Labs, technical colleges and small machine shops keep asking us for one gripper for their small robot arms that takes flat parts and round ones without a change of fingers. I'd like an adaptive two-finger electric gripper in next year's catalogue, about 400 a year. It should pinch with parallel pads anywhere from shut to 120 mm open, at 80 N. It should also close round bars and bottles up to 70 mm across so that they can't drop out, even oily ones, and carry 5 kg held that way. Full open to shut within 2 seconds. If the power goes it must keep its hold, and someone must still be able to free the part by hand.

It bolts to an ISO 9409-1-50-4-M6 wrist: four M6 on a 50 mm circle, 31.5 mm pilot, 6 mm dowel. The robot's lead ends in an eight-pin M8 and gives 24 V, 0.8 A at most, with Modbus RTU over RS485. There is no air at the wrist. Stay under 1.75 kg all in, 320 mm tall, 200 mm wide with the fingers open, and 85 mm across the body, not counting the plug. IP40 for the electronics. Customers like to make their own fingertips, so those should come off with one key.

It will sell for around 2,400 euros, so parts and labour should stay under 900. You know our shop: we mill and turn, we can't cut gears, and 400 a year won't pay for moulds or casting tools. One fitter builds them with hand tools and an arbor press.

---

## Two grips from one drive

5 kg weighs 49 N. Two pads at 80 N would need a friction of 49/160 = 0.31 to hold it, which oily metal may not give. So a pinch and a closed, form-fitting grip are separate duties. The pads must stay parallel for the first and lean in for the second.

The worst load comes when one pad meets something fixed and the other meets nothing. One finger then takes the whole drive.

| Option | Sized at the brief's limits | Result |
|---|---|---|
| Jaws on linear slides | 120 mm opening plus two 30 mm carriages: 180 mm of rail | fits, but flat jaws can't close round a bar |
| Worm wheel at each finger | 80 N × 80 mm = 6.4 N m, or 430 N on teeth at 15 mm radius | special gears that we can't cut |
| A motor in each finger | two gearmotors and drivers | buys the dearest parts twice, against the 900 euro limit |
| Motor beside the screw | 53 mm motor + 40 mm bearing housing = 93 mm | over 85 mm before any wall |
| Motor, screw and crosshead in line, linkage fingers | 74 mm cylinder | chosen |

## How long the links are

Each finger is a parallelogram, so its pad stays upright. With 80 mm bars a pad travels 80 × (sin 40.9° + sin 5.5°) = 60 mm. Bars of 60 mm would have to lean 61° and the pad would sink 31 mm. Bars of 110 mm would make the gripper 162 + 110 + 48.5 = 320.5 mm tall.

## A knuckle that a pinch pulls straight

To wrap a bar, one side of the parallelogram must fold. The outer links push the finger shut, with up to 300 N in an 80 N pinch, so a joint there would need a spring of that order. The inner bar, the phalanx, is in tension: moments about the heel give 80 × 39.75/16.3 = 195 N with the pads shut. A knuckle in it is pulled straight by every pinch, and a light torsion spring returns it.

The knuckle sits 50 mm up the 80 mm bar. A thick object meets the lower phalanx first, folds the knuckle outward by up to 57.5°, and the pad leans in. At rest the knuckle stops 0.9 mm past dead centre, so a push on the fingertip locks it.

## Stacking the links

The knuckle must pass between the guide bars. The phalanx is therefore 35.2 mm wide and between their end bosses the guide bars start 18.2 mm from the middle plane, 0.6 mm clear on each side. The cranks run outside them. Each pin is keyed to its outermost link; the links inside turn on flanged dry bushes, whose flanges are the thrust washers.

## 80 N from a 19 W supply

- **Nut force:** the crosshead travels 21.9 mm while each pad travels 60 mm, so 2 × 80 × 60/21.9 = 440 N on average. With pivot friction I estimate 495 N at most, to be tested.
- **Screw:** Tr10 × 1.5. Its lead angle is 3°, so it locks from a friction of 0.05. A 3 mm lead would need 0.11, too close to greased bronze, and a ball screw would need a brake.
- **Torque:** with old grease (friction 0.15) the screw takes 0.97 N mm per newton, plus 0.03 N m for its bearings: 0.51 N m for the grip. The gearmotor gives 0.8 N m and the coupling carries 1.6.
- **Current limit:** set at 0.70 N m. That is 690 N with old grease, but with fresh (friction 0.10, 0.72 N mm per newton) it is (700 − 30)/0.72 = 930 N. Through one finger that is 930 × 21.9/60 = 340 N at the pad on average, and about 380 N at full opening. It could crush a hand, and the screw holds on when the power is cut. The controller therefore closes at only 0.15 N m, opens again if the pads stop early, and squeezes only at the gap where the part is expected. With fresh grease 0.15 N m is (150 − 30)/0.72 = 170 N at the nut, or about 70 N at a lone pad at full opening. That limit is to be tested at full speed, where the rotor's momentum adds to the force.
- **Speed:** 14 mm/s at the crosshead when free. At 0.70 N m that speed would take 41 W, so the controller slows the squeeze to 3 mm/s: 8.8 W at the screw.

Two angular-contact bearings keep the thrust off the motor. Two 6 mm hardened rods guide the crosshead, whose 22 mm ears have a bush at each end. With one finger loaded I estimate 580 MPa in the rods, to be tested.

## Links that set the material

At the current limit, with fresh grease, each outer link of a lone finger carries up to 620 N. If it all sits on the outer edge of the elbow boss, 8.25 mm from the bar's mid-plane, the 10 × 3.5 mm bar sees about 270 MPa. 6061 yields near 270 MPa, 7075 near 500, so the links are 7075. Printed nylon would fail. Laser-cut plates would need loose spacers in place of bosses.

## What is made to drawing

| Pieces | Material | Process and what it asks |
|---|---|---|
| Two half shells, adapter, palm, bulkhead, fingertips | 6061-T6 | milled; the body parts in the plane of the fingers, so its rooms and link slot open to the cutter |
| Cranks, outer links, guide bars (4 of each), push links, phalanges, tip carriers, crosshead | 7075-T6 | milled; the first three are flat bars, one shape each for front, rear, left and right |
| 14 pivot pins | stainless 420 | turned, hardened, ground |
| Lead screw; nut | stainless 303; phosphor bronze | turned, then milled and drilled |
| Bearing retainer | 42CrMo4 | turned, drilled, hardened; it works in bending over a 0.4 mm gap |
| Pads, buffers | NBR | die-cut; it stands oil |
| Knuckle springs | spring steel | coiled |
| Control board | FR4 | etched, reflowed |

Main bought parts: gearmotor, Oldham coupling, bearings, rods, 44 dry bushes, magnet, connector and screws.

## Leads that never flex

No wire goes to the fingers. The board hangs under the motor and reads a magnet on the rotor. One lead runs from the M8 connector and one from the motor, each through a notch in the board to a plug underneath. The open base reaches both.

## Building it and freeing a part

1. Fit bearings, screw and retainer to the bulkhead, then crosshead, rods and push links.
2. Hang coupling, motor and board below. Close the shells round the drive and fit the palm.
3. Pin each finger's phalanges and carrier together. Hang the front links with their pins, slide on the rear links and fit the end screws.
4. Fit the fingertips. The adapter goes on the wrist first; the gripper slides over it and takes four screws.

With the power off, a 2.5 mm pin through the link slots turns the screw by nine holes in its collar. One turn opens the pads by about 8 mm.

## Against the brief

| Target | Result |
|---|---|
| Parallel pads, 0 to 120 mm | met as drawn: 2 × 60 = 120 mm |
| 80 N | met: 0.51 N m needed, 0.70 at the current limit |
| Rounds to 70 mm can't drop out | to be tested; I estimate that bars to 80 mm are caged |
| 5 kg | to be tested, in the closed grip only |
| Shut within 2 s | to be tested with the gentle closing; 21.9/14 = 1.6 s at free speed |
| Holds without power | to be tested on a shaking arm: the screw locks from a friction of 0.05 and fresh grease gives 0.10, but vibration and creep of the pads can ease the grip; a screw that slips would need a brake |
| Freed by hand | to be tested: with old grease a full squeeze takes 690 × 0.48 + 30 = 360 N mm to loosen, or 10 N on the pin 37 mm out, plus the gearmotor's drag |
| Wrist, M8 lead | met: four holes for M6 screws on 50 mm, 31.5 mm pilot, 6 mm dowel hole; eight-pin M8 |
| 24 V, 0.8 A; Modbus RTU | to be tested |
| 1.75 kg | met: 1.57 kg |
| 320 mm tall | met: 290.5 mm with the bars upright |
| 200 mm wide | met: 179 mm over the outer links at full opening |
| 85 mm body | met: 75.5 mm at its widest, just under the link slots |
| IP40 | to be tested; it covers only the room for motor and board |
| Fingertips off with one key | met: one M3 screw each |
| 900 euros | not costed; one motor, repeated flat links and no moulds serve it, but parts and labour must be priced before release |
| One fitter, hand tools, arbor press | met: bushes and dowels press in; the rest is screwed, glued, soldered or slid together |

Trade-offs I accept:

- Bars of 90 mm and over aren't caged; they ride up into a pinch. A heavy, oily one can drop from there, so the manual gives the pinch a load limit of its own, 0.8 kg: at a friction of 0.1 the pads hold 2 × 80 × 0.1 = 16 N, and half of that is kept back for the arm's jerks. The friction is assumed, so slip tests on oily steel must confirm the limit.
- The pads rise and fall by up to 19.5 mm over the stroke, which the robot must follow.
- Play in the bushes lets a free pad shift by some tenths when the gripper is turned over.
- The link slots are open to dirt.
- Turning the screw by hand loses the position count, so the gripper must then find its zero again.
- Only 2.2 mm of shell stands between each root bush and the palm's saddle. This one stays open: the wall's stress at the current limit is still to be worked out, and if it's too high the saddle must be shallower.

## Caught hands and slipping bars

The gentle closing is a setting in the controller and the pinch's load limit a line in the manual, so neither has a shape in the model that follows. Besides the points left open above, two tests hold up the gripper's release: the closing force at full speed, and slip on oily steel. If that force is too high, the approach must slow down, and the 2 s allow no less than 21.9/2 = 11 mm/s.

design.py (build123d, millimetres) builds the pieces and their assembly, and ends with product, the parts list, where each made piece names the folder of its shop programs. Its other words: bodies: what moves as one, the first standing still; joins: how the copies of a body hold; joints: a tree, each at 0 in the pose drawn; after: joints that move first; stops: copies that meet at the end of a range; loops: pins that close a linkage; couples: gears, screws, belts and cables; springs: their two ends; cables: drawn only; order: each copy with the way it comes from, and how far; show: about six seconds of the product at work; stands: false if it is held, hung or bolted down; mounted: what a wall, door or bench holds; part_of: the larger machine; carries: the load of its use; yearly: how many are made in a year; spec: the ratings, loads, sizes and flows of such a product; lead: screwed in along its way; drives: what moves each axis; tools: tool points with their payload; unit: two parts of one bought reducer or screw. Part 1 of 2:

FILE: design.py
"""Adaptive two-finger gripper: 120 mm stroke, 80 N, 24 V, self-locking lead screw.

A brushless gearmotor turns the screw, the nut lifts the crosshead, and two push links raise the cranks. Each crank's outer
link swings a parallelogram of guide bars and phalanx, which keeps the pad upright. A pinch pulls the phalanx straight;
a thick object folds its sprung knuckle outward between the guide bars, so that the pad leans in and shuts over it.
"""
import functools
import math

from build123d import *


UP = (Align.CENTER, Align.CENTER, Align.MIN)
DOWN = (Align.CENTER, Align.CENTER, Align.MAX)


def polar(start, length, angle):
    return start[0] + length * math.cos(math.radians(angle)), start[1] + length * math.sin(math.radians(angle))


def heading(start, end):
    return math.degrees(math.atan2(end[1] - start[1], end[0] - start[0]))


# ---- Linkage of the right finger, as (x, z) ----
STROKE, OPENING = 120, 117
ROOT = (15, 162)
LEAN = 39.5  # of phalanx and guide bars from upright, at that opening
LOWER_L, GUIDE_L = 50, 80
OUTER_L, CRANK_L, PUSH_L = 80, 40, 40
HEEL_L, HEEL_ANGLE = 20, -30
WRIST_X = 25  # the push link's pin in the crosshead
GUIDE_ROOT = polar(ROOT, HEEL_L, HEEL_ANGLE)


def linkage(opening):
    """Heel, elbow and wrist pin at an opening of the pads."""
    lean = math.degrees(math.asin(math.sin(math.radians(LEAN)) + (opening - OPENING) / 2 / GUIDE_L))
    heel = polar(GUIDE_ROOT, GUIDE_L, 90 - lean)
    span = math.dist(ROOT, heel)
    spread = math.degrees(math.acos((CRANK_L**2 + span**2 - OUTER_L**2) / (2 * CRANK_L * span)))
    elbow = polar(ROOT, CRANK_L, heading(ROOT, heel) - spread)
    return heel, elbow, (WRIST_X, elbow[1] - math.sqrt(PUSH_L**2 - (elbow[0] - WRIST_X) ** 2))


PAST_CENTRE = 1  # degrees: the knuckle stops 0.9 past dead centre, so that a push on the fingertip locks it
LOWER_ANGLE = 90 - LEAN + PAST_CENTRE
KNUCKLE = polar(ROOT, LOWER_L, LOWER_ANGLE)
TIP_JOINT = polar(ROOT, GUIDE_L, 90 - LEAN)
UPPER_L, UPPER_ANGLE = math.dist(KNUCKLE, TIP_JOINT), heading(KNUCKLE, TIP_JOINT)
HEEL, ELBOW, WRIST = linkage(OPENING)
LIFT_OPEN, LIFT_SHUT = (round(linkage(opening)[2][1] - WRIST[1], 2) for opening in (STROKE, 0))
KNUCKLE_FOLD = 57.5  # until the knuckle lies on the outer links; the pad then leans in by 26 degrees

# ---- Screws and fits ----
PITCH = {2.5: 0.45, 3: 0.5, 4: 0.7}
CLEAR = {3: 3.4, 4: 4.5, 6: 6.6}
COUNTERBORE = {3: 6.2, 4: 8, 6: 11}  # each leaves the head more play than the hole leaves the shank
TAP_DEPTH, TAP_DRILL_DEPTH = 6.5, 8.5
LEAD_IN, LOOSE, SLIP, PRESS = 0.3, 0.1, 0.05, 0.02
PIN_D, CRANK_PIN_D = 4, 5
PIN_UNDER, PIN_FLOAT = 0.02, 0.1
PIN_HEAD_D, PIN_HEAD_T = {PIN_D: 7, CRANK_PIN_D: 8}, 1
PIN_FLATS = {PIN_D: 6, CRANK_PIN_D: 7}  # they key the head in its link; the end screw's head is as wide
HEAD_SINK = PIN_HEAD_T + PIN_FLOAT
DOWEL_D, DOWEL_L, DOWEL_DEPTH = 3, 8, 5
END_SCREW_D, END_SCREW_L = {PIN_D: 2.5, CRANK_PIN_D: 3}, {PIN_D: 4, CRANK_PIN_D: 5}
PIN_TAP = {PIN_D: (5, 7), CRANK_PIN_D: (TAP_DEPTH, TAP_DRILL_DEPTH)}  # depths of thread and tap drill in a pin's end
BUSH_OD, BUSH_FLANGE_W, BUSH_FLANGE_T = 6, 1, 0.5
SHORT_BUSH_L, BUSH_L, LONG_BUSH_L = 3.5, 5.5, 10
BUSH_PLAY = 0.03  # a dry bush's bore is E10 once it is pressed in
SIDE_PLAY = 0.1
LAYER_GAP = BUSH_FLANGE_T + SIDE_PLAY

# ---- Links: widths, and layers from the middle plane outward ----
# Each pin turns with its outermost link. The links inside it are bushed from their outer faces.
LINK_W, OUTER_W, PUSH_W, CRANK_W = 9, 10, 10, 10
OUTER_T, LEG_T, GUIDE_T, CRANK_T = 3.5, 3, 3, 4
CORE_Y, TONGUE_Y, HEAD_Y = 7, 12, 14  # carrier and push link; both ends of the upper phalanx; the body's head


def layer(inside, thickness):
    return inside + LAYER_GAP, inside + LAYER_GAP + thickness


OUTER_Y = layer(CORE_Y, OUTER_T)
LEG_Y = layer(HEAD_Y, LEG_T)
GUIDE_Y = layer(LEG_Y[1], GUIDE_T)
CRANK_Y = layer(GUIDE_Y[1], CRANK_T)
LEDGE_U, SHOULDER_U, NOTCH_U, NECK_U, FORK_U = 4.5, 5.5, 7, 19, 20  # from the knuckle
WEB = (30, LOWER_L - NOTCH_U)  # of the lower phalanx, from its root
NOTCH_Y = 5
FORK_R, FORK_FLARE = 1.7, 0.8
STOP_W = 3  # the noses that the knuckle stops on
PUSH_BEND, PUSH_BEND_R = (19.5, 6.5), 12  # from the wrist pin
PUSH_END = (ELBOW[0] - WRIST[0], ELBOW[1] - WRIST[1])
LUG_Y, PUSH_FORK_L = 3.1, 8
CORNER_R, DEEP_CORNER_R = 2.5, 3.5  # milled inside corners
SPRING_WIRE, SPRING_R, SPRING_TURNS, SPRING_PITCH, SPRING_LEG, SPRING_PRELOAD = 1, 3, 7, 1.1, 6.5, 35
LEDGE_V = -SPRING_R - SPRING_WIRE / 2  # each leg of the spring lies on an open ledge
SPRING_WIND = 360 * SPRING_TURNS + UPPER_ANGLE - LOWER_ANGLE
SPRING_END_Y = SPRING_WIND / 360 * SPRING_PITCH / 2

# ---- Carrier, fingertip and pad, from the tip joint ----
HEEL_AT = polar((0, 0), HEEL_L, HEEL_ANGLE)
CARRIER_BACK, CARRIER_H, CARRIER_BLEND_R = 10.5, 11, 5
WAIST, WAIST_R = 1.3, 15  # lets the upper phalanx fold
PAD_T, TIP_T, TIP_W, TIP_L, TIP_R = 1.5, 4.5, 22, 37.5, 3.5
CROWN_R, CROWN_SLOPE = 22, 20
CROWN_PEAK = TIP_L + CROWN_R / math.cos(math.radians(CROWN_SLOPE)) - CROWN_R
CROWN_EDGE = CROWN_PEAK - TIP_W / 2 * math.tan(math.radians(CROWN_SLOPE))
TIP_FACE = round(OPENING / 2 + PAD_T - TIP_JOINT[0], 1)
GRIP_Z = TIP_JOINT[1] + CARRIER_H + TIP_L / 2
TIP_BLOCK_H, TIP_BLOCK_SLOPE = 15, 30
TIP_GROOVE_X, TIP_GROOVE_W, TIP_GROOVE_DEPTH = 0.5, 1.5, 0.8
TIP_SCREW_X, TIP_SCREW_SEAT = 4, 4.5
TIP_DOWELS = [(-1.5, y) for y in (-4, 4)]  # x, y; they set the pad square, and in the fingertip the second lies in a slot

# ---- Shells, outside ----
BODY_R = 37
FLARE_Z, FLARE_R = 75, 240
SHOULDER_Z, SHOULDER_R, NECK_R = 88, 4, 10
HEAD_X, BROW_X, HORN_X = 35, 37, 29
LIP = (39, 92), (HEAD_X, 99)
BROW_Z = (143, 149, 164)
OUTLINE_R, HORN_R = 10, 3
BULGE = [(93, 26, 25), (103, 25.5, 25), (113, 25, 25), (123, 24, 25), (132, 22.5, 25), (141, 20.5, 24.5), (149, 17.5, 23.5),
         (155, 14.5, 21.5), (160, 11, 17), (163, 8, 11)]  # z, half width, half depth
BLEND_R = 4.2
SLOT_Y, SLOT_Z = 9, (97, 158)
PALM_Z, PALM_R, PALM_T, PALM_X, PALM_Y = 167, 60, 1.5, 22, 12.5
# Screws along Y: x, z, and y of the face under the head
ADAPTER_SCREW = (26.5, 7.5, 16)
WAIST_SCREW, WING_SCREW = (30.3, 23, 11), (30, 86, 11)
CHEEK_SCREW, HORN_SCREW, PALM_SCREW = (26.5, 143.5, 11), (29.5, 165, 11), (0, 156, 13.5)
PLUG_Z, PLUG_THREAD_D, PLUG_NUT_D, PLUG_NUT_T, PLUG_TIP_Y = 26.5, 10, 13, 3, 50
PLUG_SEAT_D, PLUG_SEAT_Y, PLUG_PITCH = 15, 36, 0.75

# ---- Shells, inside ----
ROOM = [(27.6, 9.5), (27.6, 91.5), (20.5, 91.5), (20.5, 103)]  # radius, z; the bulkhead fills its neck
PILLAR_R = 3.5
ROOT_BOSS_R = 1.5 * CRANK_PIN_D  # under the slot's roof, round each crank pin
STEM_FLARE_Z = 163.5  # from here up the way for the palm's stem widens, to clear its fillets
ROD_ROOM_X, ROD_ROOM_Y, ROD_ROOM_Z = 7.2, 21, (93, 145)
ROD_NOTCH_Z = 151
SHELL_DOWELS, DOWEL_SLOT = [(22.5, 163), (-32.5, 30)], 1  # x, z; in the front shell the second lies in a slot
PLUG_WALL, PLUG_BACK, PLUG_BACK_D, PLUG_THREAD_L = 3, 9, 8.5, 5
PLUG_FLANGE_D, PLUG_FLANGE_T, PLUG_FLATS, PLUG_POCKET_W = 14, 2.5, 12, 16

# ---- Adapter: its underside mates with a wrist flange ISO 9409-1-50-4-M6 ----
FLANGE_PCD, FLANGE_PILOT_D, FLANGE_DOWEL_D = 50, 31.5, 6
ADAPTER_R, ADAPTER_Z, ADAPTER_NOTCH, ADAPTER_BORE, ADAPTER_SINK = 34, (2, 13), (21.5, 12.5), 26, 6.5

# ---- Gearmotor, board and coupling ----
MOTOR_D, MOTOR_Z, MOTOR_PCD, GEAR_RATIO = 53, (30, 56), 46, 10
MOTOR_PILOT_D, MOTOR_PILOT_H, MOTOR_SHAFT_L, MOTOR_STUB_D, MOTOR_STUB_L, MOTOR_TAP = 22, 2, 10, 5, 1.3, 4.5
GROMMET_Y, GROMMET_D, GROMMET_H = 22, 5, 1
MAGNET_D, MAGNET_T = 6, 2.5
BOARD_D, BOARD_T, BOARD_HOLE_D, STANDOFF_L, STANDOFF_THREAD = 54, 1.6, 3.2, 6, 4
BOARD_PLAY, LEAD_NOTCH_W, LEAD_NOTCH_Y = 0.5, 8, 14
BOARD_TOP = MOTOR_Z[0] - STANDOFF_L
BOARD_Z = BOARD_TOP - BOARD_T
SOCKET_X, SUPPLY_LEAD_D, PHASE_LEAD_D, LEAD_BEND_R = 22, 3.3, 3, 11.5
SUPPLY_SOCKET, MOTOR_SOCKET = (4.8, 17.9, 7.6, 9.6), (6.1, 9.9, 7, 9.8)  # height, width, depth, mated depth
DRIVE_D, COUPLING_D, COUPLING_Z, SET_SCREW_Z, SET_SCREW_L, FLAT = 6, 15, (59, 75), (63.5, 71.5), 4, 0.5

# ---- Bulkhead, bearings, retainer and guide rods ----
BEARING_ID, BEARING_OD, BEARING_W, BEARING_Z = 8, 22, 7, 80
BEARING_TOP = BEARING_Z + 2 * BEARING_W
CLAMP_GAP = 0.4  # the outer rings stand proud, so that the retainer always bears on them
BARREL_D, BARREL_TOP = 40, BEARING_TOP - CLAMP_GAP
MOTOR_FLANGE_W, MOTOR_FLANGE_R, MOTOR_FLANGE_T = 41, 5, 4
LEDGE_D, LEDGE_T = 19, 2.5
WING_X, WING_Y, WING_TOP, WING_R = 33.5, 7, 91, 3
WINDOW_W, WINDOW_Z = 14, (61.5, 74.5)
RETAINER_T, RETAINER_PCD = 3, 31
RETAINER_TOP = BEARING_TOP + RETAINER_T
ROD_D, ROD_L, ROD_Y, ROD_DEPTH, ROD_CLEAR_D = 6, 65, 15.5, 9.5, 6.4
ROD_UNDER, ROD_SEAT_D = 0.01, 6.03  # the rods are bonded while they stand in the crosshead's bushes, and so take its pitch
ROD_BUSH_OD, ROD_BUSH_L = 7, 8
BUFFER, ROD_BUFFER, BUFFER_T = (17.5, 11.5), (10.4, ROD_CLEAR_D), 2  # outside and bore
OVERTRAVEL = 0.6  # left under the upper buffer when the pads meet, so that a thin sheet gets the full grip

# ---- Lead screw Tr10x1.5, nut and crosshead ----
LEAD_D, LEAD, LEAD_CORE_D, LEAD_ANGLE, LEAD_ROOT_W = 10, 1.5, 8.2, 30, 0.55
NUT_BORE, NUT_ROOT_D, NUT_ROOT_W, NUT_SINK = 8.5, 10.3, 0.5, 1.1
LEAD_Z, LEAD_THREAD_Z = (68, 140), 105.5
LOCK_PITCH, LOCK_NUT_T, COLLAR_D, COLLAR_T, RELIEF_D = 0.75, 4, 11.5, 0.5, 7.9
# Release by hand: a 2.5 pin through the link slots, left and right in turn, works the capstan under the crosshead
CAPSTAN_D, CAPSTAN_H, TOMMY_D, TOMMY_DEPTH, TOMMY_Z, TOMMY_HOLES = 18, 8, 2.6, 4, 5.5, 9
NUT_D, NUT_FLANGE_D, NUT_FLANGE_W, NUT_FLANGE_T, NUT_SCREW_X = 14, 31.5, 16, 3, 12.5
CROSSHEAD_X, CROSSHEAD_Y, CROSSHEAD_T = 16.5, 8.5, 10
CROSSHEAD_Z = WRIST[1] - CROSSHEAD_T / 2
LUG = (WRIST_X, CROSSHEAD_T / 2)
ROD_EAR_R, ROD_EAR_H = 5, 22  # a bush at each end of each ear takes the tilt when one pad bears alone
ROD_EAR_FOOT = round(RETAINER_TOP + BUFFER_T + BUSH_FLANGE_T - LIFT_OPEN - CROSSHEAD_Z, 2)
ROD_EAR_TOP = ROD_EAR_FOOT + ROD_EAR_H
STEM_Z = CROSSHEAD_Z + LIFT_SHUT + CROSSHEAD_T + NUT_FLANGE_T + OVERTRAVEL + BUFFER_T
STEM_X, STEM_Y = SLOT_Y - LOOSE, SLOT_Y - SLIP

MOTOR_SCREWS = [polar((0, 0), MOTOR_PCD / 2, 45 + 90 * k) for k in range(4)]
TOMMY_WAYS = [polar((0, 0), 1, 360 * k / TOMMY_HOLES) for k in range(TOMMY_HOLES)]
RETAINER_SCREWS = [polar((0, 0), RETAINER_PCD / 2, 45 + 90 * k) for k in range(4)]
FLANGE_SCREWS = [polar((0, 0), FLANGE_PCD / 2, 90 * k) for k in range(4)]
FLANGE_DOWEL = polar((0, 0), FLANGE_PCD / 2, 45)
RODS = [(0, -ROD_Y), (0, ROD_Y)]
NUT_SCREWS = [(NUT_SCREW_X, 0), (-NUT_SCREW_X, 0)]


# ---- Shared features ----
def both_sides(points):
    """The points, and their mirror images in x."""
    return [*points, *[(-x, *rest) for x, *rest in reversed(points) if x]]


def corners(sketch, *points):
    return [sketch.vertices().sort_by_distance((*p, 0))[0] for p in points]


def turned(*profile):
    """A solid of revolution about Z from (radius, z) corners."""
    with BuildPart(mode=Mode.PRIVATE) as solid:
        with BuildSketch(Plane.XZ):
            Polygon(*profile, align=None)
        revolve(axis=Axis.Z)
    return solid.part


def reamed(d, low, high):
    """A through hole along Z with a lead-in at both mouths."""
    r = d / 2
    return turned((0, low), (r + LEAD_IN, low), (r, low + LEAD_IN), (r, high - LEAD_IN), (r + LEAD_IN, high), (0, high))


def blind(d, depth, lead_in=LEAD_IN):
    """A hole down from z = 0 that ends in the drill's point."""
    mouth = [(d / 2 + lead_in, 0), (d / 2, -lead_in)] if lead_in else [(d / 2, 0)]
    return turned((0, 0), *mouth, (d / 2, -depth), (0, -depth - 0.3 * d))


def tapped(d, depth=TAP_DEPTH, drilled=TAP_DRILL_DEPTH):
    """A blind thread down from z = 0, over its tap drill."""
    core = (d - PITCH[d]) / 2
    return turned((0, 0), (d / 2, 0), (d / 2, -depth), (core, -depth), (core, -drilled), (0, -drilled - 0.6 * core))


def head_seat_outline(d):
    """The recess that keys a pin's head, with its flats along X."""
    with BuildSketch(mode=Mode.PRIVATE) as outline:
        Circle(PIN_HEAD_D[d] / 2 + LOOSE)
        Rectangle(2 * PIN_HEAD_D[d], PIN_FLATS[d] + 2 * LOOSE, mode=Mode.INTERSECT)
        fillet([v for v in outline.vertices() if abs(v.Y) > 1], FORK_R)
    return outline.sketch


def pin_seat(d, low, high):
    """A reamed hole along Z, under a recess in which the pin's head or its end screw lies flush."""
    with BuildPart(mode=Mode.PRIVATE) as seat:
        with BuildSketch(Plane.XY.offset(high)):
            add(head_seat_outline(d))
        extrude(amount=-HEAD_SINK)
        add(reamed(d, low, high - HEAD_SINK))
    return seat.part


def both_faces(feature):
    """A feature along Z, and its twin on the other side of z = 0."""
    return [feature, feature.rotate(Axis.X, 180)]


def fork(root, tip, half, r=FORK_R):
    """The gap between two ears along X: round at its root, and flared where the ears end."""
    flare = math.copysign(FORK_FLARE, tip - root)
    side = [(root, half), (tip - flare, half), (tip + 2 * flare, half + 2 * FORK_FLARE)]
    with BuildSketch(mode=Mode.PRIVATE) as gap:
        Polygon(*[(x, -y) for x, y in side], *side[::-1], align=None)
        fillet(corners(gap, (root, half), (root, -half)), r)
    return gap.sketch


def thread_groove(root_r, mouth_r, root_w):
    """One turn of a trapezoidal groove, starting on +X at z = 0."""
    mouth_w = root_w + 2 * abs(mouth_r - root_r) * math.tan(math.radians(LEAD_ANGLE / 2))
    with BuildPart(mode=Mode.PRIVATE) as groove:
        with BuildLine():
            path = Helix(LEAD, LEAD, root_r)
        with BuildSketch(Plane.XZ):
            Polygon((root_r, -root_w / 2), (mouth_r, -mouth_w / 2), (mouth_r, mouth_w / 2), (root_r, root_w / 2), align=None)
        sweep(path=path, is_frenet=True)
    return groove.part


# ---- Body ----
def head_outline():
    """The body seen along the pins: lips under the slots, brows, horns and the saddle."""
    horn = (HORN_X, PALM_Z + PALM_R - math.sqrt((PALM_R + PALM_T) ** 2 - HORN_X**2))
    side = [LIP[1], (HEAD_X, BROW_Z[0]), (BROW_X, BROW_Z[1]), (BROW_X, BROW_Z[2])]
    with BuildSketch(mode=Mode.PRIVATE) as outline:
        with BuildLine():
            edge = Polyline(*both_sides([horn, *side[::-1], LIP[0], (LIP[0][0], -1)]))
            ThreePointArc(edge @ 1, (0, PALM_Z - PALM_T), edge @ 0)
        make_face()
        fillet(corners(outline, *both_sides(side)), OUTLINE_R)
        fillet(corners(outline, *both_sides([horn])), HORN_R)
    return outline.sketch


def adapter_outline(play=0.0):
    """A disc with four notches that key it to the shells. The faces that the screws clamp have half the play."""
    with BuildSketch(mode=Mode.PRIVATE) as outline:
        Rectangle(2 * (ADAPTER_NOTCH[0] + play), 2 * BODY_R)
        Rectangle(2 * BODY_R, 2 * (ADAPTER_NOTCH[1] + play / 2))
        Circle(ADAPTER_R + play, mode=Mode.INTERSECT)
        fillet([v for v in outline.vertices() if abs(v.Y) > 1 and math.hypot(v.X, v.Y) > ADAPTER_R - 1], DEEP_CORNER_R + play)
        fillet(outline.vertices().sort_by_distance((0, 0, 0))[:4], CORNER_R - play)
    return outline.sketch


@functools.cache
def shell_skin():
    """The outside of a half shell: cylinder, shoulder, head and bulge."""
    top, wide = PALM_Z + 9, 2 * BODY_R
    neck = (-HEAD_Y, SHOULDER_Z + BODY_R - HEAD_Y)
    with BuildPart(mode=Mode.PRIVATE) as face:
        with BuildSketch(Plane.YZ) as side:
            Polygon((10, -2), (10, top + 2), (-HEAD_Y, top + 2), neck, (-BODY_R - 10, SHOULDER_Z - 10), (-BODY_R - 10, -2), align=None)
            fillet(corners(side, neck), NECK_R)
        extrude(amount=wide, both=True)
        for z, half_width, half_depth in BULGE:
            with BuildSketch(Plane.XY.offset(z)):
                Ellipse(half_depth, half_width, rotation=90)
        add(split(loft(mode=Mode.PRIVATE), Plane.XZ, mode=Mode.PRIVATE))
        fillet(face.faces().filter_by(GeomType.BSPLINE).sort_by(SortBy.AREA)[-1].edges(), BLEND_R)
    with BuildPart(mode=Mode.PRIVATE) as skin:
        with BuildSketch(Plane.YZ):
            with BuildLine():
                flare = JernArc((BODY_R, FLARE_Z), (0, 1), FLARE_R, -math.degrees(math.asin((top - FLARE_Z) / FLARE_R)))
                Polyline(flare @ 1, (0, top), (0, 0), (BODY_R, 0), flare @ 0)
            make_face()
        revolve(axis=Axis.Z)
        add(face.part, mode=Mode.INTERSECT)
        middles = {edge: edge @ 0.5 for edge in skin.edges()}
        fillet([e for e, p in middles.items() if p.Y < 0 and FLARE_Z + 1 < p.Z < top - 1 and math.hypot(p.X, p.Y) > BODY_R], SHOULDER_R)
        with BuildSketch(Plane.XZ):
            add(head_outline())
        extrude(amount=wide, mode=Mode.INTERSECT)
    return skin.part


@functools.cache
def half_shell():
    """What both shells share. The parting face is y = 0, the outside looks toward -Y."""
    with BuildPart(mode=Mode.PRIVATE) as shell:
        add(shell_skin())
        with BuildSketch(Plane.YZ) as room:  # for board, motor and bulkhead
            Polygon((0, ROOM[0][1]), *ROOM, (0, ROOM[-1][1]), align=None)
            fillet(corners(room, *[ROOM[k] for k in (0, 1, 3)]), BLEND_R)
        revolve(axis=Axis.Z, mode=Mode.SUBTRACT)
        with BuildSketch(Plane.XZ) as slot:  # link slot, and the way for the palm's stem
            with Locations((0, SLOT_Z[0])):
                Rectangle(3 * BODY_R, SLOT_Z[1] - SLOT_Z[0], align=(Align.CENTER, Align.MIN))
            with Locations(*both_sides([ROOT])):
                Circle(ROOT_BOSS_R, mode=Mode.SUBTRACT)
            fillet(corners(slot, *both_sides([(ROOT[0] + ROOT_BOSS_R, SLOT_Z[1])])), BLEND_R)
            Polygon(*both_sides([(SLOT_Y, SLOT_Z[0]), (SLOT_Y, STEM_FLARE_Z), (2 * SLOT_Y, STEM_FLARE_Z + SLOT_Y)]), align=None)
            with Locations(*both_sides([CHEEK_SCREW[:2]])):
                Circle(PILLAR_R, mode=Mode.SUBTRACT)
        extrude(amount=SLOT_Y, mode=Mode.SUBTRACT)
        with BuildSketch(Plane.XZ):  # for the guide rod
            with Locations((0, sum(ROD_ROOM_Z) / 2)):
                RectangleRounded(2 * ROD_ROOM_X, ROD_ROOM_Z[1] - ROD_ROOM_Z[0], DEEP_CORNER_R)
        extrude(amount=ROD_ROOM_Y, mode=Mode.SUBTRACT)
        with BuildSketch(Plane.XZ):  # holds the rod's top against the push links, and leaves it free along Y
            with Locations((0, ROD_ROOM_Z[1])):
                RectangleRounded(ROD_SEAT_D, 2 * (ROD_NOTCH_Z - ROD_ROOM_Z[1]), CORNER_R)
        extrude(amount=ROD_Y + ROD_CLEAR_D / 2, mode=Mode.SUBTRACT)
        with BuildSketch(Plane.XZ):  # takes the screw's thrust from the bulkhead's wings
            with Locations((0, (MOTOR_Z[1] + WING_TOP + LOOSE) / 2)):
                RectangleRounded(2 * (WING_X + SLIP), WING_TOP + LOOSE - MOTOR_Z[1], CORNER_R)
        extrude(amount=WING_Y, mode=Mode.SUBTRACT)
        with BuildSketch():  # the adapter's socket
            add(adapter_outline(LOOSE))
        extrude(amount=ADAPTER_Z[1], mode=Mode.SUBTRACT)
        Cylinder(ADAPTER_R + 2 * LEAD_IN, ADAPTER_Z[0], align=UP, mode=Mode.SUBTRACT)
        for point, inside in ((ROOT, 0), (GUIDE_ROOT, SLOT_Y)):
            with Locations(Plane.XZ), Locations(*both_sides([point])):
                add(reamed(BUSH_OD, inside, HEAD_Y), mode=Mode.SUBTRACT)
        add(screw_seats(4, ADAPTER_SCREW, PALM_SCREW) + screw_seats(3, WING_SCREW), mode=Mode.SUBTRACT)
    return shell.part


def screw_seats(d, *screws):
    """Counterbored holes along Y."""
    hole, sink = CLEAR[d] / 2, COUNTERBORE[d] / 2
    return [Plane.XZ * Pos(x, z) * turned((0, 0), (hole, 0), (hole, y), (sink, y), (sink, BODY_R), (0, BODY_R)) for x, z, y in both_sides(screws)]


def make_front_shell():
    with BuildPart() as shell:
        add(half_shell())
        add(screw_seats(3, WAIST_SCREW, CHEEK_SCREW, HORN_SCREW), mode=Mode.SUBTRACT)
        with Locations(Plane.XZ), Locations((0, PLUG_Z)):  # the connector's hole and spot face
            Cylinder(PLUG_THREAD_D / 2 + LOOSE, BODY_R, align=UP, mode=Mode.SUBTRACT)
            with Locations((0, 0, PLUG_SEAT_Y)):
                Cylinder(PLUG_SEAT_D / 2, PLUG_NUT_T, align=UP, mode=Mode.SUBTRACT)
        with BuildSketch(Plane.XZ):  # keys the connector's flange
            with Locations((0, PLUG_Z)):
                RectangleRounded(PLUG_POCKET_W, PLUG_FLATS + 2 * LOOSE, BLEND_R)
        extrude(amount=PLUG_SEAT_Y - PLUG_WALL, mode=Mode.SUBTRACT)
        with Locations(Plane((SHELL_DOWELS[0][0], 0, SHELL_DOWELS[0][1]), z_dir=(0, 1, 0))):
            add(blind(DOWEL_D + PIN_UNDER, DOWEL_DEPTH), mode=Mode.SUBTRACT)
        with BuildSketch(Plane.XZ):
            with Locations(SHELL_DOWELS[1]):
                SlotCenterToCenter(DOWEL_SLOT, DOWEL_D + PIN_UNDER, rotation=90)
        extrude(amount=DOWEL_DEPTH, mode=Mode.SUBTRACT)
    return shell.part


def make_rear_shell():
    with BuildPart() as shell:
        add(half_shell())
        with Locations(*[Plane((x, 0, z), z_dir=(0, 1, 0)) for x, z, _ in both_sides([WAIST_SCREW, CHEEK_SCREW, HORN_SCREW])]):
            add(tapped(3), mode=Mode.SUBTRACT)
        with Locations(*[Plane((-x, 0, z), z_dir=(0, 1, 0)) for x, z in SHELL_DOWELS]):
            add(blind(DOWEL_D - PRESS, DOWEL_DEPTH), mode=Mode.SUBTRACT)
    return shell.part


def make_palm():
    """Origin: the underside of its stem, which carries the upper buffer."""
    with BuildPart() as palm:
        with BuildSketch(Plane.XZ) as plate:
            with Locations((0, PALM_Z + PALM_R - STEM_Z)):
                Circle(PALM_R + PALM_T)
            Rectangle(2 * PALM_X, PALM_R, mode=Mode.INTERSECT)
        extrude(amount=PALM_Y, both=True)
        with BuildSketch(Plane.XZ) as stem:
            add(plate.sketch_local)
            Rectangle(2 * STEM_X, PALM_Z - STEM_Z, align=(Align.CENTER, Align.MIN))
            fillet(corners(stem, *both_sides([(STEM_X, PALM_Z - STEM_Z)])), DEEP_CORNER_R)
        extrude(amount=STEM_Y, both=True)
        with Locations(Plane.XZ), Locations((0, PALM_Z + PALM_R - STEM_Z)):
            Cylinder(PALM_R, 2 * HEAD_Y, mode=Mode.SUBTRACT)
        with Locations(Plane.XZ), Locations((0, PALM_SCREW[1] - STEM_Z)):
            Cylinder(2, 2 * HEAD_Y, mode=Mode.SUBTRACT)
    return palm.part


def make_adapter():
    with BuildPart() as adapter:
        with BuildSketch(Plane.XY.offset(ADAPTER_Z[0])):
            add(adapter_outline())
        extrude(amount=ADAPTER_Z[1] - ADAPTER_Z[0])
        Cylinder((FLANGE_PILOT_D - PIN_UNDER) / 2, ADAPTER_Z[0], align=UP)
        chamfer(adapter.edges().group_by(Axis.Z)[0] + adapter.edges().group_by(Axis.Z)[-1], LEAD_IN)
        Hole(ADAPTER_BORE / 2)
        with Locations(*[(*p, ADAPTER_Z[1]) for p in FLANGE_SCREWS]):
            CounterBoreHole(CLEAR[6] / 2, COUNTERBORE[6] / 2, ADAPTER_SINK)
        with Locations(FLANGE_DOWEL):
            add(reamed(FLANGE_DOWEL_D, *ADAPTER_Z), mode=Mode.SUBTRACT)
        with Locations(Plane.XZ), Locations(*both_sides([ADAPTER_SCREW[:2]])):
            Hole(2)
    return adapter.part


# ---- Drive ----
def make_bulkhead():
    """Origin: the motor's face. It carries motor, thrust bearings and guide rods."""
    foot = MOTOR_Z[1]
    top, seat = BARREL_TOP - foot, BEARING_Z - foot
    with BuildPart() as bulkhead:
        with BuildSketch() as plan:
            Circle(BARREL_D / 2)
            Rectangle(2 * WING_X, 2 * WING_Y)
            fillet(plan.vertices().sort_by_distance((0, 0, 0))[:4], BLEND_R)
            chamfer(plan.vertices().sort_by_distance((0, 0, 0))[-4:], 2 * LEAD_IN)
        extrude(amount=WING_TOP - foot)
        with BuildSketch(Plane.XZ):
            RectangleRounded(2 * WING_X, WING_TOP - foot, WING_R, align=(Align.CENTER, Align.MIN))
        extrude(amount=BARREL_D, both=True, mode=Mode.INTERSECT)
        Cylinder(BARREL_D / 2, top, align=UP)
        with BuildSketch() as flange:
            RectangleRounded(MOTOR_FLANGE_W, MOTOR_FLANGE_W, MOTOR_FLANGE_R)
            Rectangle(2 * (WING_X - WING_R), 2 * WING_Y)
            fillet(flange.vertices().sort_by_distance((0, 0, 0))[:4], BLEND_R)
        extrude(amount=MOTOR_FLANGE_T)
        pilot, ledge, ring = (MOTOR_PILOT_D + SLIP) / 2, LEDGE_D / 2, BEARING_OD / 2
        add(turned((0, 0), (pilot + LEAD_IN, 0), (pilot, LEAD_IN), (pilot, seat - LEDGE_T), (ledge, seat - LEDGE_T), (ledge, seat),
                   (ring, seat), (ring, top - LEAD_IN), (ring + LEAD_IN, top), (0, top)), mode=Mode.SUBTRACT)
        with BuildSketch(Plane.XZ):  # reaches the coupling's set screws
            with Locations((0, sum(WINDOW_Z) / 2 - foot)):
                RectangleRounded(WINDOW_W, WINDOW_Z[1] - WINDOW_Z[0], BLEND_R)
        extrude(amount=BARREL_D, mode=Mode.SUBTRACT)
        with Locations(*MOTOR_SCREWS):
            Hole(CLEAR[3] / 2)
        with Locations(*[(*p, top) for p in RETAINER_SCREWS]):
            add(tapped(3), mode=Mode.SUBTRACT)
        with Locations(*[(*p, top) for p in RODS]):
            add(blind(ROD_SEAT_D, ROD_DEPTH + 0.5), mode=Mode.SUBTRACT)
        with Locations(Plane.XZ), Locations(*both_sides([(WING_SCREW[0], WING_SCREW[1] - foot)])):
            Hole(1.5)
    return bulkhead.part


def make_bearing_retainer():
    with BuildPart() as retainer:
        Cylinder(BARREL_D / 2, RETAINER_T, align=UP)
        Hole(LEDGE_D / 2)
        with Locations(*RETAINER_SCREWS):
            Hole(CLEAR[3] / 2)
        with Locations(*RODS):
            Hole(ROD_CLEAR_D / 2)
    return retainer.part


def lead_screw_profile():
    """(radius, z) from the driven end to the top, with z = 0 under the collar. The top is free: the nut alone steadies it."""
    foot, lock, start, top = (z - BEARING_TOP for z in (LEAD_Z[0], COUPLING_Z[1], LEAD_THREAD_Z, LEAD_Z[1]))
    drive, seat, neck, crest = (DRIVE_D - PIN_UNDER) / 2, BEARING_ID / 2, RELIEF_D / 2, LEAD_D / 2
    return [(drive - LEAD_IN, foot), (drive, foot + LEAD_IN), (drive, lock), (seat - 0.5, lock), (seat, lock + 0.5), (seat, 0),
            (COLLAR_D / 2, 0), (COLLAR_D / 2, COLLAR_T), (CAPSTAN_D / 2, COLLAR_T), (CAPSTAN_D / 2, CAPSTAN_H), (neck, CAPSTAN_H),
            (neck, start), (crest, start), (crest, top - crest + neck), (neck, top)]


def make_lead_screw():
    profile = lead_screw_profile()
    foot, top = profile[0][1], profile[-1][1]
    with BuildPart() as screw:
        add(turned((0, foot), *profile, (0, top)), rotation=(0, 0, 60))
        groove = thread_groove(LEAD_CORE_D / 2, LEAD_D / 2 + 0.2, LEAD_ROOT_W)
        for turn in range(-1, round((LEAD_Z[1] - LEAD_THREAD_Z) / LEAD) + 1):
            with Locations((0, 0, LEAD_THREAD_Z - BEARING_TOP + turn * LEAD)):
                add(groove, mode=Mode.SUBTRACT)
        with Locations((0, FLAT - DRIVE_D, foot)):  # flat for the coupling's set screw
            Box(DRIVE_D, DRIVE_D, COUPLING_Z[1] - LEAD_Z[0] - 1, align=UP, mode=Mode.SUBTRACT)
        with Locations(*[Plane((0, 0, TOMMY_Z), z_dir=(*way, 0)).offset(CAPSTAN_D / 2) for way in TOMMY_WAYS]):
            add(blind(TOMMY_D, TOMMY_DEPTH, 0), mode=Mode.SUBTRACT)
    return screw.part


NUT_PHASE = (LEAD_THREAD_Z + LEAD / 2 - CROSSHEAD_Z) % LEAD  # height of the nut's groove on +X


def make_lead_nut():
    r, core, top = (NUT_D - SLIP) / 2, NUT_BORE / 2, CROSSHEAD_T + NUT_FLANGE_T
    with BuildPart() as nut:
        add(turned((core, NUT_SINK), (core + NUT_SINK, 0), (r - LEAD_IN, 0), (r, LEAD_IN), (r, CROSSHEAD_T), (NUT_FLANGE_D / 2, CROSSHEAD_T),
                   (NUT_FLANGE_D / 2, top), (core + NUT_SINK, top), (core, top - NUT_SINK)), rotation=(0, 0, 45))
        groove = thread_groove(NUT_ROOT_D / 2, NUT_BORE / 2 - 0.2, NUT_ROOT_W)
        for turn in range(-2, math.ceil(top / LEAD) + 1):
            with Locations((0, 0, NUT_PHASE + turn * LEAD)):
                add(groove, mode=Mode.SUBTRACT)
        Box(2 * NUT_FLANGE_D, NUT_FLANGE_W, 2 * NUT_FLANGE_D, mode=Mode.INTERSECT)
        with Locations(*NUT_SCREWS):
            Hole(CLEAR[3] / 2)
    return nut.part


def make_crosshead():
    """A bridge with a bushed lug at each end, and a tall ear on each guide rod. Origin under the bridge."""
    with BuildPart() as crosshead:
        with BuildSketch() as plan:
            Rectangle(2 * HEAD_X, 2 * LUG_Y)
            Rectangle(2 * CROSSHEAD_X, 2 * CROSSHEAD_Y)
            Rectangle(2 * ROD_EAR_R, 2 * ROD_Y)
            inside = both_sides([(x, k * y) for x, y in ((CROSSHEAD_X, LUG_Y), (ROD_EAR_R, CROSSHEAD_Y)) for k in (1, -1)])
            fillet(corners(plan, *inside), DEEP_CORNER_R)
        extrude(amount=CROSSHEAD_T)
        with BuildSketch(Plane.XZ):
            SlotCenterPoint((0, LUG[1]), LUG, CROSSHEAD_T)
        extrude(amount=ROD_ROOM_Y, both=True, mode=Mode.INTERSECT)
        with Locations(*[(*p, ROD_EAR_FOOT) for p in RODS]):
            Cylinder(ROD_EAR_R, ROD_EAR_H, align=UP)
            add(reamed(ROD_BUSH_OD, 0, ROD_EAR_H), mode=Mode.SUBTRACT)
        add(reamed(NUT_D, 0, CROSSHEAD_T), mode=Mode.SUBTRACT)
        with Locations(*NUT_SCREWS):
            Hole(1.5)
        with Locations(Plane.XZ), Locations(*both_sides([LUG])):
            add(reamed(BUSH_OD, -LUG_Y, LUG_Y), mode=Mode.SUBTRACT)
    return crosshead.part


def rubber_ring(outside, bore):
    with BuildPart() as ring:
        Cylinder(outside / 2, BUFFER_T, align=UP)
        Hole(bore / 2)
    return ring.part


def make_buffer():
    return rubber_ring(*BUFFER)


def make_rod_buffer():
    return rubber_ring(*ROD_BUFFER)


def board_outline():
    """A disc, notched to pass through the adapter's socket, and to let both leads down to its underside."""
    with BuildSketch(mode=Mode.PRIVATE) as outline:
        Rectangle(2 * (ADAPTER_NOTCH[0] - BOARD_PLAY), 2 * BODY_R)
        Rectangle(2 * BODY_R, 2 * (ADAPTER_NOTCH[1] - BOARD_PLAY))
        Circle(BOARD_D / 2, mode=Mode.INTERSECT)
        fillet(outline.vertices().sort_by_distance((0, 0, 0))[:4], CORNER_R)
        with Locations((0, -BODY_R), (0, BODY_R)):
            RectangleRounded(LEAD_NOTCH_W, 2 * (BODY_R - LEAD_NOTCH_Y), CORNER_R, mode=Mode.SUBTRACT)
    return outline.sketch


def make_control_board():
    with BuildPart() as board:
        extrude(board_outline(), BOARD_T)
        with Locations(*MOTOR_SCREWS):
            Hole(BOARD_HOLE_D / 2)
    return board.part


# ---- Fingers: each flat bar and phalanx lies along X from its first pin, with its pins along Z and its gripping side toward +Y ----
OUTER_BOSSES = (LEG_Y[1] - OUTER_Y[1], HEAD_Y - OUTER_Y[1])
GUIDE_BOSSES = (GUIDE_Y[0] - LEG_Y[0],) * 2
CRANK_BOSSES = (CRANK_Y[0] - GUIDE_Y[0],) * 2


def flat_link(length, width, thickness, bosses, pin_d=None):
    """A bar with a boss of the given height at each end: bush seats, or pin seats with their recesses in its flat back."""
    with BuildPart() as link:
        with BuildSketch():
            SlotCenterPoint((length / 2, 0), (length, 0), width)
        extrude(amount=thickness)
        for x, boss in zip((0, length), bosses):
            with Locations((x, 0)):
                Cylinder(width / 2, thickness + boss, align=UP)
                if pin_d:
                    add(pin_seat(pin_d, -thickness - boss, 0), rotation=(180, 0, 0), mode=Mode.SUBTRACT)
                else:
                    add(reamed(BUSH_OD, 0, thickness + boss), mode=Mode.SUBTRACT)
    return link.part


def make_guide_bar():
    return flat_link(GUIDE_L, LINK_W, GUIDE_T, GUIDE_BOSSES, PIN_D)


def make_outer_link():
    return flat_link(OUTER_L, OUTER_W, OUTER_T, OUTER_BOSSES)


def make_crank():
    return flat_link(CRANK_L, CRANK_W, CRANK_T, CRANK_BOSSES, CRANK_PIN_D)


def make_push_link():
    with BuildPart() as link:
        with BuildSketch():
            with BuildLine(mode=Mode.PRIVATE) as middle:
                FilletPolyline((0, 0), PUSH_BEND, PUSH_END, radius=PUSH_BEND_R)
            SlotArc(middle.wire(), PUSH_W)
        extrude(amount=CORE_Y, both=True)
        with BuildSketch(Plane.XZ):  # for the crosshead's lug
            add(fork(PUSH_FORK_L, -PUSH_W / 2, LUG_Y + LAYER_GAP, CORNER_R))
        extrude(amount=PUSH_W, both=True, mode=Mode.SUBTRACT)
        add(both_faces(pin_seat(CRANK_PIN_D, 0, CORE_Y)), mode=Mode.SUBTRACT)
        with Locations(PUSH_END):
            add(reamed(BUSH_OD, -CORE_Y, CORE_Y), mode=Mode.SUBTRACT)
    return link.part


def make_lower_phalanx():
    r, ear, kink = LINK_W / 2, TONGUE_Y + LAYER_GAP, math.radians(UPPER_ANGLE - LOWER_ANGLE)
    with BuildPart() as link:
        with BuildSketch():
            SlotCenterPoint((LOWER_L / 2, 0), (LOWER_L, 0), LINK_W)
            low, high = (((SHOULDER_U - v * math.sin(kink)) / math.cos(kink), v) for v in (-r, STOP_W - r))
            blend = polar((0, 0), r, heading((0, 0), high) + math.degrees(math.acos(r / math.hypot(*high))))
            with Locations((LOWER_L, 0)):  # a nose on each ear butts on a shoulder of the upper phalanx
                Polygon((0, 0), (0, -r), low, high, blend, align=None)
        extrude(amount=LEG_Y[1], both=True)
        with BuildSketch(Plane.XZ):  # window over the head, and fork at the knuckle
            add(fork(WEB[0], -r, LEG_Y[0]))
            add(fork(LOWER_L - LEDGE_U, LOWER_L + r, ear))
        extrude(amount=LINK_W, both=True, mode=Mode.SUBTRACT)
        with BuildSketch(Plane.XZ.offset(-LEDGE_V)):  # the spring's ledge
            add(fork(WEB[1], LOWER_L + r, ear))
        extrude(amount=-LINK_W, mode=Mode.SUBTRACT)
        add(reamed(BUSH_OD, -LEG_Y[1], LEG_Y[1]), mode=Mode.SUBTRACT)
        with Locations((LOWER_L, 0)):
            add(both_faces(pin_seat(PIN_D, 0, LEG_Y[1])), mode=Mode.SUBTRACT)
    return link.part


def make_upper_phalanx():
    r = LINK_W / 2
    with BuildPart() as link:
        with BuildSketch():
            SlotCenterPoint((UPPER_L / 2, 0), (UPPER_L, 0), LINK_W)
        extrude(amount=TONGUE_Y, both=True)
        with Locations(((SHOULDER_U + NECK_U) / 2, 0)):  # contact plate
            Box(NECK_U - SHOULDER_U, LINK_W, 2 * LEG_Y[1])
        with BuildSketch(Plane.XZ):  # the spring's notch, and the fork for the carrier
            add(fork(LEDGE_U, -r, NOTCH_Y))
            add(fork(FORK_U, UPPER_L + r, OUTER_Y[0]))
        extrude(amount=LINK_W, both=True, mode=Mode.SUBTRACT)
        with BuildSketch(Plane.XZ.offset(-LEDGE_V)):  # the spring's ledge
            add(fork(NOTCH_U, -r, NOTCH_Y))
        extrude(amount=-LINK_W, mode=Mode.SUBTRACT)
        add(reamed(BUSH_OD, -TONGUE_Y, TONGUE_Y), mode=Mode.SUBTRACT)
        with Locations((UPPER_L, 0)):
            add(both_faces(pin_seat(PIN_D, 0, TONGUE_Y)), mode=Mode.SUBTRACT)
    return link.part


def make_tip_carrier():
    r = LINK_W / 2
    with BuildPart() as carrier:
        with BuildSketch() as side:
            SlotCenterPoint(polar((0, 0), HEEL_L / 2, HEEL_ANGLE), HEEL_AT, LINK_W)
            Polygon((-r, 0), (CARRIER_BACK, -r), (CARRIER_BACK, CARRIER_H), (-r, CARRIER_H), align=None)
            fillet(corners(side, (CARRIER_BACK, 0)), CARRIER_BLEND_R)
            with Locations(polar(polar((0, 0), HEEL_L / 2, HEEL_ANGLE), r - WAIST + WAIST_R, HEEL_ANGLE - 90)):
                Circle(WAIST_R, mode=Mode.SUBTRACT)
        extrude(amount=CORE_Y, both=True)
        with Locations((0, 0), HEEL_AT):
            add(reamed(BUSH_OD, -CORE_Y, CORE_Y), mode=Mode.SUBTRACT)
        with Locations(Plane((TIP_SCREW_X, CARRIER_H, 0), z_dir=(0, 1, 0))):
            add(tapped(3), mode=Mode.SUBTRACT)
        with Locations(*[Plane((x, CARRIER_H, y), z_dir=(0, 1, 0)) for x, y in TIP_DOWELS]):
            add(blind(DOWEL_D - PRESS, DOWEL_DEPTH), mode=Mode.SUBTRACT)
    return carrier.part


def tip_outline():
    with BuildSketch(mode=Mode.PRIVATE) as outline:
        Polygon(*both_sides([(TIP_W / 2, 0), (TIP_W / 2, CROWN_EDGE), (0, CROWN_PEAK)]), align=None)
        fillet(corners(outline, *both_sides([(TIP_W / 2, CROWN_EDGE)])), TIP_R)
        fillet(corners(outline, (0, CROWN_PEAK)), CROWN_R)
    return outline.sketch


def make_fingertip():
    """Stands on z = 0 over the tip joint, and grips toward -X."""
    back = TIP_FACE + TIP_T
    fall = (CARRIER_BACK - back) * math.tan(math.radians(TIP_BLOCK_SLOPE))
    with BuildPart() as tip:
        with BuildSketch(Plane.YZ.offset(TIP_FACE)):
            add(tip_outline())
        extrude(amount=TIP_T)
        with BuildSketch(Plane.XZ):
            Polygon((back, 0), (CARRIER_BACK, 0), (CARRIER_BACK, TIP_BLOCK_H - fall), (back, TIP_BLOCK_H), align=None)
        extrude(amount=CORE_Y, both=True)
        with Locations(*[(TIP_GROOVE_X + TIP_GROOVE_W / 2, k * CORE_Y) for k in (1, -1)]):  # a groove down each flank of the block
            Box(TIP_GROOVE_W, 2 * TIP_GROOVE_DEPTH, TIP_BLOCK_H, align=UP, mode=Mode.SUBTRACT)
        with Locations((TIP_SCREW_X, 0, TIP_BLOCK_H)):
            CounterBoreHole(CLEAR[3] / 2, COUNTERBORE[3] / 2, TIP_BLOCK_H - TIP_SCREW_SEAT)
        with Locations(Plane((*TIP_DOWELS[0], 0), z_dir=(0, 0, -1))):
            add(blind(DOWEL_D + PIN_UNDER, DOWEL_DEPTH), mode=Mode.SUBTRACT)
        with BuildSketch():
            with Locations(TIP_DOWELS[1]):
                SlotCenterToCenter(DOWEL_SLOT, DOWEL_D + PIN_UNDER, rotation=90)
        extrude(amount=DOWEL_DEPTH, mode=Mode.SUBTRACT)
    return tip.part


def make_pad():
    with BuildPart() as pad:
        extrude(tip_outline(), PAD_T)
    return pad.part


def make_knuckle_spring():
    """Torsion spring on the knuckle pin. Folding winds it tighter."""
    with BuildPart() as spring:
        with BuildLine() as coil:
            Helix(SPRING_PITCH, 2 * SPRING_END_Y, SPRING_R, (0, 0, -SPRING_END_Y))
        with BuildSketch(Plane((0, -SPRING_R, -SPRING_END_Y), z_dir=(1, 0, 0))):
            Circle(SPRING_WIRE / 2)
        sweep(path=coil.wire().rotate(Axis.Z, -90), is_frenet=True)
        extrude(spring.faces().filter_by(GeomType.PLANE), SPRING_LEG)
    return spring.part


CRANK_PIN, WRIST_PIN = ((CRANK_PIN_D, 2 * (y - PIN_HEAD_T)) for y in (CRANK_Y[1], CORE_Y))
LINK_PIN, KNUCKLE_PIN, TIP_PIN = ((PIN_D, 2 * (y - PIN_HEAD_T)) for y in (GUIDE_Y[1], LEG_Y[1], TONGUE_Y))


def pivot_pin(d, length):
    """Headed pin, tapped for its end screw. Origin under the head."""
    with BuildPart() as pin:
        Cylinder(PIN_HEAD_D[d] / 2, PIN_HEAD_T, align=UP)
        Cylinder((d - PIN_UNDER) / 2, length, align=DOWN)
        chamfer(pin.edges().group_by(Axis.Z)[0] + pin.edges().group_by(Axis.Z)[-1], LEAD_IN)
        Box(2 * PIN_HEAD_D[d], PIN_FLATS[d], 3 * length, mode=Mode.INTERSECT)
        with Locations(Plane((0, 0, -length), z_dir=(0, 0, -1))):
            add(tapped(END_SCREW_D[d], *PIN_TAP[d]), mode=Mode.SUBTRACT)
    return pin.part


def make_crank_pin():
    return pivot_pin(*CRANK_PIN)


def make_wrist_pin():
    return pivot_pin(*WRIST_PIN)


def make_link_pin():
    return pivot_pin(*LINK_PIN)


def make_knuckle_pin():
    return pivot_pin(*KNUCKLE_PIN)


def make_tip_pin():
    return pivot_pin(*TIP_PIN)


# ---- Bought parts ----
def socket_screw(d, length, head, key, key_depth):
    """head: its (radius, z) outline from the bearing face up."""
    top = head[-1][1]
    with BuildPart() as screw:
        add(turned((0, -length), (0.38 * d, -length), (d / 2, 0.12 * d - length), (d / 2, min(0, top - 0.3)), *head, (0, top)))
        with BuildSketch(Plane.XY.offset(top)):
            RegularPolygon(key / 2, 6, major_radius=False)
        extrude(amount=-key_depth, mode=Mode.SUBTRACT)
    return screw.part


def make_cap_screw(d, length):
    r, key = {3: (2.75, 2.5), 4: (3.5, 3)}[d]
    return socket_screw(d, length, [(r, 0), (r, 0.9 * d), (0.9 * r, d)], key, 0.55 * d)


def make_button_screw(length):
    return socket_screw(3, length, [(2.85, 0), (2.85, 0.25), (2.6, 0.66), (1.25, 1.65)], 2, 1.1)


def make_set_screw():
    return socket_screw(3, SET_SCREW_L, [(1.2, 0)], 1.5, 1.5)


def make_end_screw(pin_d):
    r = PIN_FLATS[pin_d] / 2
    return socket_screw(END_SCREW_D[pin_d], END_SCREW_L[pin_d], [(r, 0), (r, PIN_HEAD_T - LEAD_IN), (r - LEAD_IN, PIN_HEAD_T)], 1.5, 1.2)


def make_dowel(d, length):
    with BuildPart() as dowel:
        Cylinder(d / 2, length, align=UP)
        chamfer(dowel.edges().filter_by(GeomType.CIRCLE), d / 10)
    return dowel.part

def make_bush(d, length, outside=BUSH_OD):
    """Origin on the face of the seat: flange below, sleeve above."""
    bore, r, rim, end = (d + BUSH_PLAY) / 2, outside / 2 + PRESS, outside / 2 + BUSH_FLANGE_W, length - BUSH_FLANGE_T
    return turned((bore, -BUSH_FLANGE_T), (rim - 0.2, -BUSH_FLANGE_T), (rim, 0.2 - BUSH_FLANGE_T), (rim, 0), (r, 0), (r, end - 0.5), (r - 0.2, end), (bore, end))


def make_bearing_ring(inside, outside):
    with BuildPart() as ring:
        Cylinder(outside / 2, BEARING_W, align=UP)
        Hole(inside / 2)
        chamfer(ring.edges().filter_by(GeomType.CIRCLE), 0.3)
    return ring.part


def make_lock_nut():
    with BuildPart() as nut:
        with BuildSketch():
            RegularPolygon(6.5, 6, major_radius=False)
        extrude(amount=LOCK_NUT_T)
        add(turned((4, 0), (6.4, 0), (7.6, 0.8), (7.6, LOCK_NUT_T - 0.8), (6.4, LOCK_NUT_T), (4, LOCK_NUT_T)), mode=Mode.INTERSECT)
    return nut.part


MOTOR_L = MOTOR_Z[1] - MOTOR_Z[0]
MOTOR_CAP, ROTOR_D, ROTOR_L = 5, 36, 8


def make_motor_stator():
    """Case, winding and ring gear. Origin on its front face."""
    with BuildPart() as stator:
        Cylinder(MOTOR_D / 2, MOTOR_L, align=DOWN)
        Cylinder(MOTOR_PILOT_D / 2, MOTOR_PILOT_H, align=UP)
        chamfer(stator.edges().group_by(Axis.Z)[0] + stator.edges().group_by(Axis.Z)[-1], LEAD_IN)
        with Locations((0, GROMMET_Y, -MOTOR_L)):
            Cylinder(GROMMET_D / 2, GROMMET_H, align=DOWN)
        with Locations((0, 0, -MOTOR_L / 2)):
            Cylinder(ROTOR_D / 2 + LEAD_IN, MOTOR_L - 2 * MOTOR_CAP, mode=Mode.SUBTRACT)
            Cylinder((DRIVE_D + BUSH_PLAY) / 2, MOTOR_L, align=UP, mode=Mode.SUBTRACT)
            Cylinder((MOTOR_STUB_D + SLIP) / 2, MOTOR_L, align=DOWN, mode=Mode.SUBTRACT)
        with Locations(*[(*p, z) for p in MOTOR_SCREWS for z in (0, -MOTOR_L)]):
            Cylinder(1.5, 2 * MOTOR_TAP, mode=Mode.SUBTRACT)
    return stator.part


def make_motor_rotor():
    with BuildPart() as rotor:
        with Locations((0, 0, MOTOR_CAP - MOTOR_L + LOOSE)):
            Cylinder(ROTOR_D / 2, ROTOR_L - 2 * LOOSE, align=UP)
            Cylinder(MOTOR_STUB_D / 2, MOTOR_CAP + LOOSE + MOTOR_STUB_L, align=DOWN)
    return rotor.part


def make_motor_output():
    with BuildPart() as output:
        with Locations((0, 0, -MOTOR_CAP - LOOSE)):
            Cylinder(ROTOR_D / 2, ROTOR_L - 2 * LOOSE, align=DOWN)
            Cylinder((DRIVE_D - PIN_UNDER) / 2, MOTOR_CAP + LOOSE + MOTOR_SHAFT_L, align=UP)
        with Locations((0, FLAT - DRIVE_D, MOTOR_SHAFT_L)):
            Box(DRIVE_D, DRIVE_D, 6, align=DOWN, mode=Mode.SUBTRACT)
    return output.part


def make_magnet():
    with BuildPart() as magnet:
        Cylinder(MAGNET_D / 2, MAGNET_T, align=UP)
        chamfer(magnet.edges().filter_by(GeomType.CIRCLE), 0.15)
    return magnet.part


def make_coupling():
    length = COUPLING_Z[1] - COUPLING_Z[0]
    with BuildPart() as coupling:
        Cylinder(COUPLING_D / 2, length, align=UP)
        add(reamed(DRIVE_D, 0, length), mode=Mode.SUBTRACT)
        with Locations(Plane.XZ), Locations(*[(0, z - COUPLING_Z[0]) for z in SET_SCREW_Z]):
            Cylinder(1.5, COUPLING_D, align=UP, mode=Mode.SUBTRACT)
    return coupling.part


def make_standoff():
    with BuildPart() as standoff:
        with BuildSketch():
            RegularPolygon(2.5, 6, major_radius=False)
        extrude(amount=STANDOFF_L)
        Cylinder(1.5, STANDOFF_L + STANDOFF_THREAD, align=UP)
        Cylinder(1.5, STANDOFF_THREAD, align=UP, mode=Mode.SUBTRACT)
    return standoff.part


def make_socket(height, width, depth, mated):
    """Side-entry header. Origin on its back, with its mouth toward +Z and the board toward -X."""
    with BuildPart() as socket:
        Box(height, width, depth, align=UP)
        add(make_plug(height, width - 2 * PRESS, depth, mated), mode=Mode.SUBTRACT)
    return socket.part


def make_plug(height, width, depth, mated):
    """Crimp housing with its key. Origin as its header's."""
    with BuildPart(mode=Mode.PRIVATE) as plug:
        with Locations((0, 0, mated)):
            Box(height - 1.2, width - 1.2, mated - 2, align=DOWN)
            Box(height - 0.4, width, mated - depth, align=DOWN)
            Box(height / 2, 2, mated - 2, align=(Align.MIN, Align.CENTER, Align.MAX))
    return plug.part


def make_connector():
    """M8 panel plug to IEC 61076-2-104, put through from inside. Origin on the shell's spot face, +Z outward."""
    r, back, tip, end = PLUG_THREAD_D / 2, PLUG_BACK_D / 2, PLUG_TIP_Y - PLUG_SEAT_Y, PLUG_THREAD_L
    with BuildPart() as connector:
        add(turned((0, -PLUG_BACK), (back, -PLUG_BACK), (back, -PLUG_WALL), (r, -PLUG_WALL), (r, end), (3.5, end), (3.5, end + 2), (4, end + 2.5),
                   (4, tip - 0.5), (3.5, tip), (2.8, tip), (2.8, tip - 7), (0, tip - 7)))
        with BuildSketch(Plane.XY.offset(-PLUG_WALL)):
            Circle(PLUG_FLANGE_D / 2)
            Rectangle(2 * PLUG_FLANGE_D, PLUG_FLATS, mode=Mode.INTERSECT)
        extrude(amount=-PLUG_FLANGE_T)
        with Locations((0, 0, tip - 7)), Locations((0, 0), *[polar((0, 0), 1.7, 360 * k / 7) for k in range(7)]):
            Cylinder(0.3, 5, align=UP)
    return connector.part


def make_connector_nut():
    with BuildPart() as nut:
        with BuildSketch():
            RegularPolygon(PLUG_NUT_D / 2, 6, major_radius=False)
            Circle(PLUG_NUT_D / 2 + 0.5, mode=Mode.INTERSECT)
            Circle(PLUG_THREAD_D / 2, mode=Mode.SUBTRACT)
        extrude(amount=PLUG_NUT_T)
    return nut.part


# ---- Places ----
FINGERS = [("right", 1), ("left", -1)]
FACES = (-1, 1)  # front, rear


def in_finger(side, point, angle=0.0, y=0.0, toward=0):
    """A link's place in a finger, with its Z pointing along Y the way of toward."""
    return Rot(0, 0, 90 - 90 * side) * Pos(point[0], y * side, point[1]) * Rot(90, 0, 0) * Rot(0, 0, angle) * Rot(180 * (toward * side > 0), 0, 0)


def along_y(x, z, y):
    """At that place, with Z pointing away from the middle plane."""
    return Pos(x, y, z) * Rot(-math.copysign(90, y), 0, 0)


def pair(name, side):
    """The front and the rear copy of a piece that each finger has twice."""
    return [f"{name}-{k + 1 - side}" for k in (1, 2)]


def one(name, side):
    return f"{name}-{(3 - side) // 2}"


def copies(name, count, first=1):
    return [f"{name}-{k}" for k in range(first, first + count)]


def host(link, side, face):
    """The copy that carries a finger's front or rear bush."""
    return {"Shell": "Rear shell-1" if face > 0 else "Front shell-1", "Crosshead": "Crosshead-1",
            "Outer link": pair(link, side)[face > 0]}.get(link, one(link, side))


BUSH_SEATS = {  # link, pivot, y of the outer face that the flange lies on
    "Pivot bush": [("Shell", GUIDE_ROOT, HEAD_Y), ("Outer link", HEEL, HEAD_Y), ("Upper phalanx", KNUCKLE, TONGUE_Y),
                   ("Tip carrier", TIP_JOINT, CORE_Y), ("Tip carrier", HEEL, CORE_Y)],
    "Root bush": [("Lower phalanx", ROOT, LEG_Y[1]), ("Crosshead", WRIST, LUG_Y)],
    "Crank bush": [("Shell", ROOT, HEAD_Y), ("Push link", ELBOW, CORE_Y)],
    "Elbow bush": [("Outer link", ELBOW, LEG_Y[1])],
}
BUSHES = {kind: [(host(link, side, face), face, along_y(side * x, z, face * y) * Rot(180, 0, 0))
                 for _, side in FINGERS for link, (x, z), y in seats for face in FACES] for kind, seats in BUSH_SEATS.items()}
CRANK_ANGLE = heading(ROOT, ELBOW)
PIN_SEATS = {  # size, angle of the link that keys the head, pivots
    "Crank pin": (CRANK_PIN, CRANK_ANGLE, [ROOT, ELBOW]),
    "Wrist pin": (WRIST_PIN, 0, [WRIST]),
    "Link pin": (LINK_PIN, 90 - LEAN, [GUIDE_ROOT, HEEL]),
    "Knuckle pin": (KNUCKLE_PIN, LOWER_ANGLE, [KNUCKLE]),
    "Tip pin": (TIP_PIN, UPPER_ANGLE, [TIP_JOINT]),
}
PINS = {(side, point): {kind: along_y(side * point[0], point[1], -length / 2) * Rot(0, 0, side * angle),
                        "End screw" if d == PIN_D else "Crank screw": along_y(side * point[0], point[1], length / 2)}
        for kind, ((d, length), angle, points) in PIN_SEATS.items() for _, side in FINGERS for point in points}
SUPPLY_PLACE, PHASE_PLACE = (Plane((side * SOCKET_X, 0, BOARD_Z - size[0] / 2), x_dir=(0, 0, -1), z_dir=(-side, 0, 0)).location
                             for side, size in ((1, SUPPLY_SOCKET), (-1, MOTOR_SOCKET)))


def pin_places(name):
    return [places[name] for places in PINS.values() if name in places]


def shell_screws(*screws, faces=FACES):
    return [along_y(x, z, face * y) for face in faces for x, z, y in both_sides(screws)]


if __name__ == "__main__":
    sides = [side for _, side in FINGERS]
    guide_bar, outer_link, crank, push_link = make_guide_bar(), make_outer_link(), make_crank(), make_push_link()
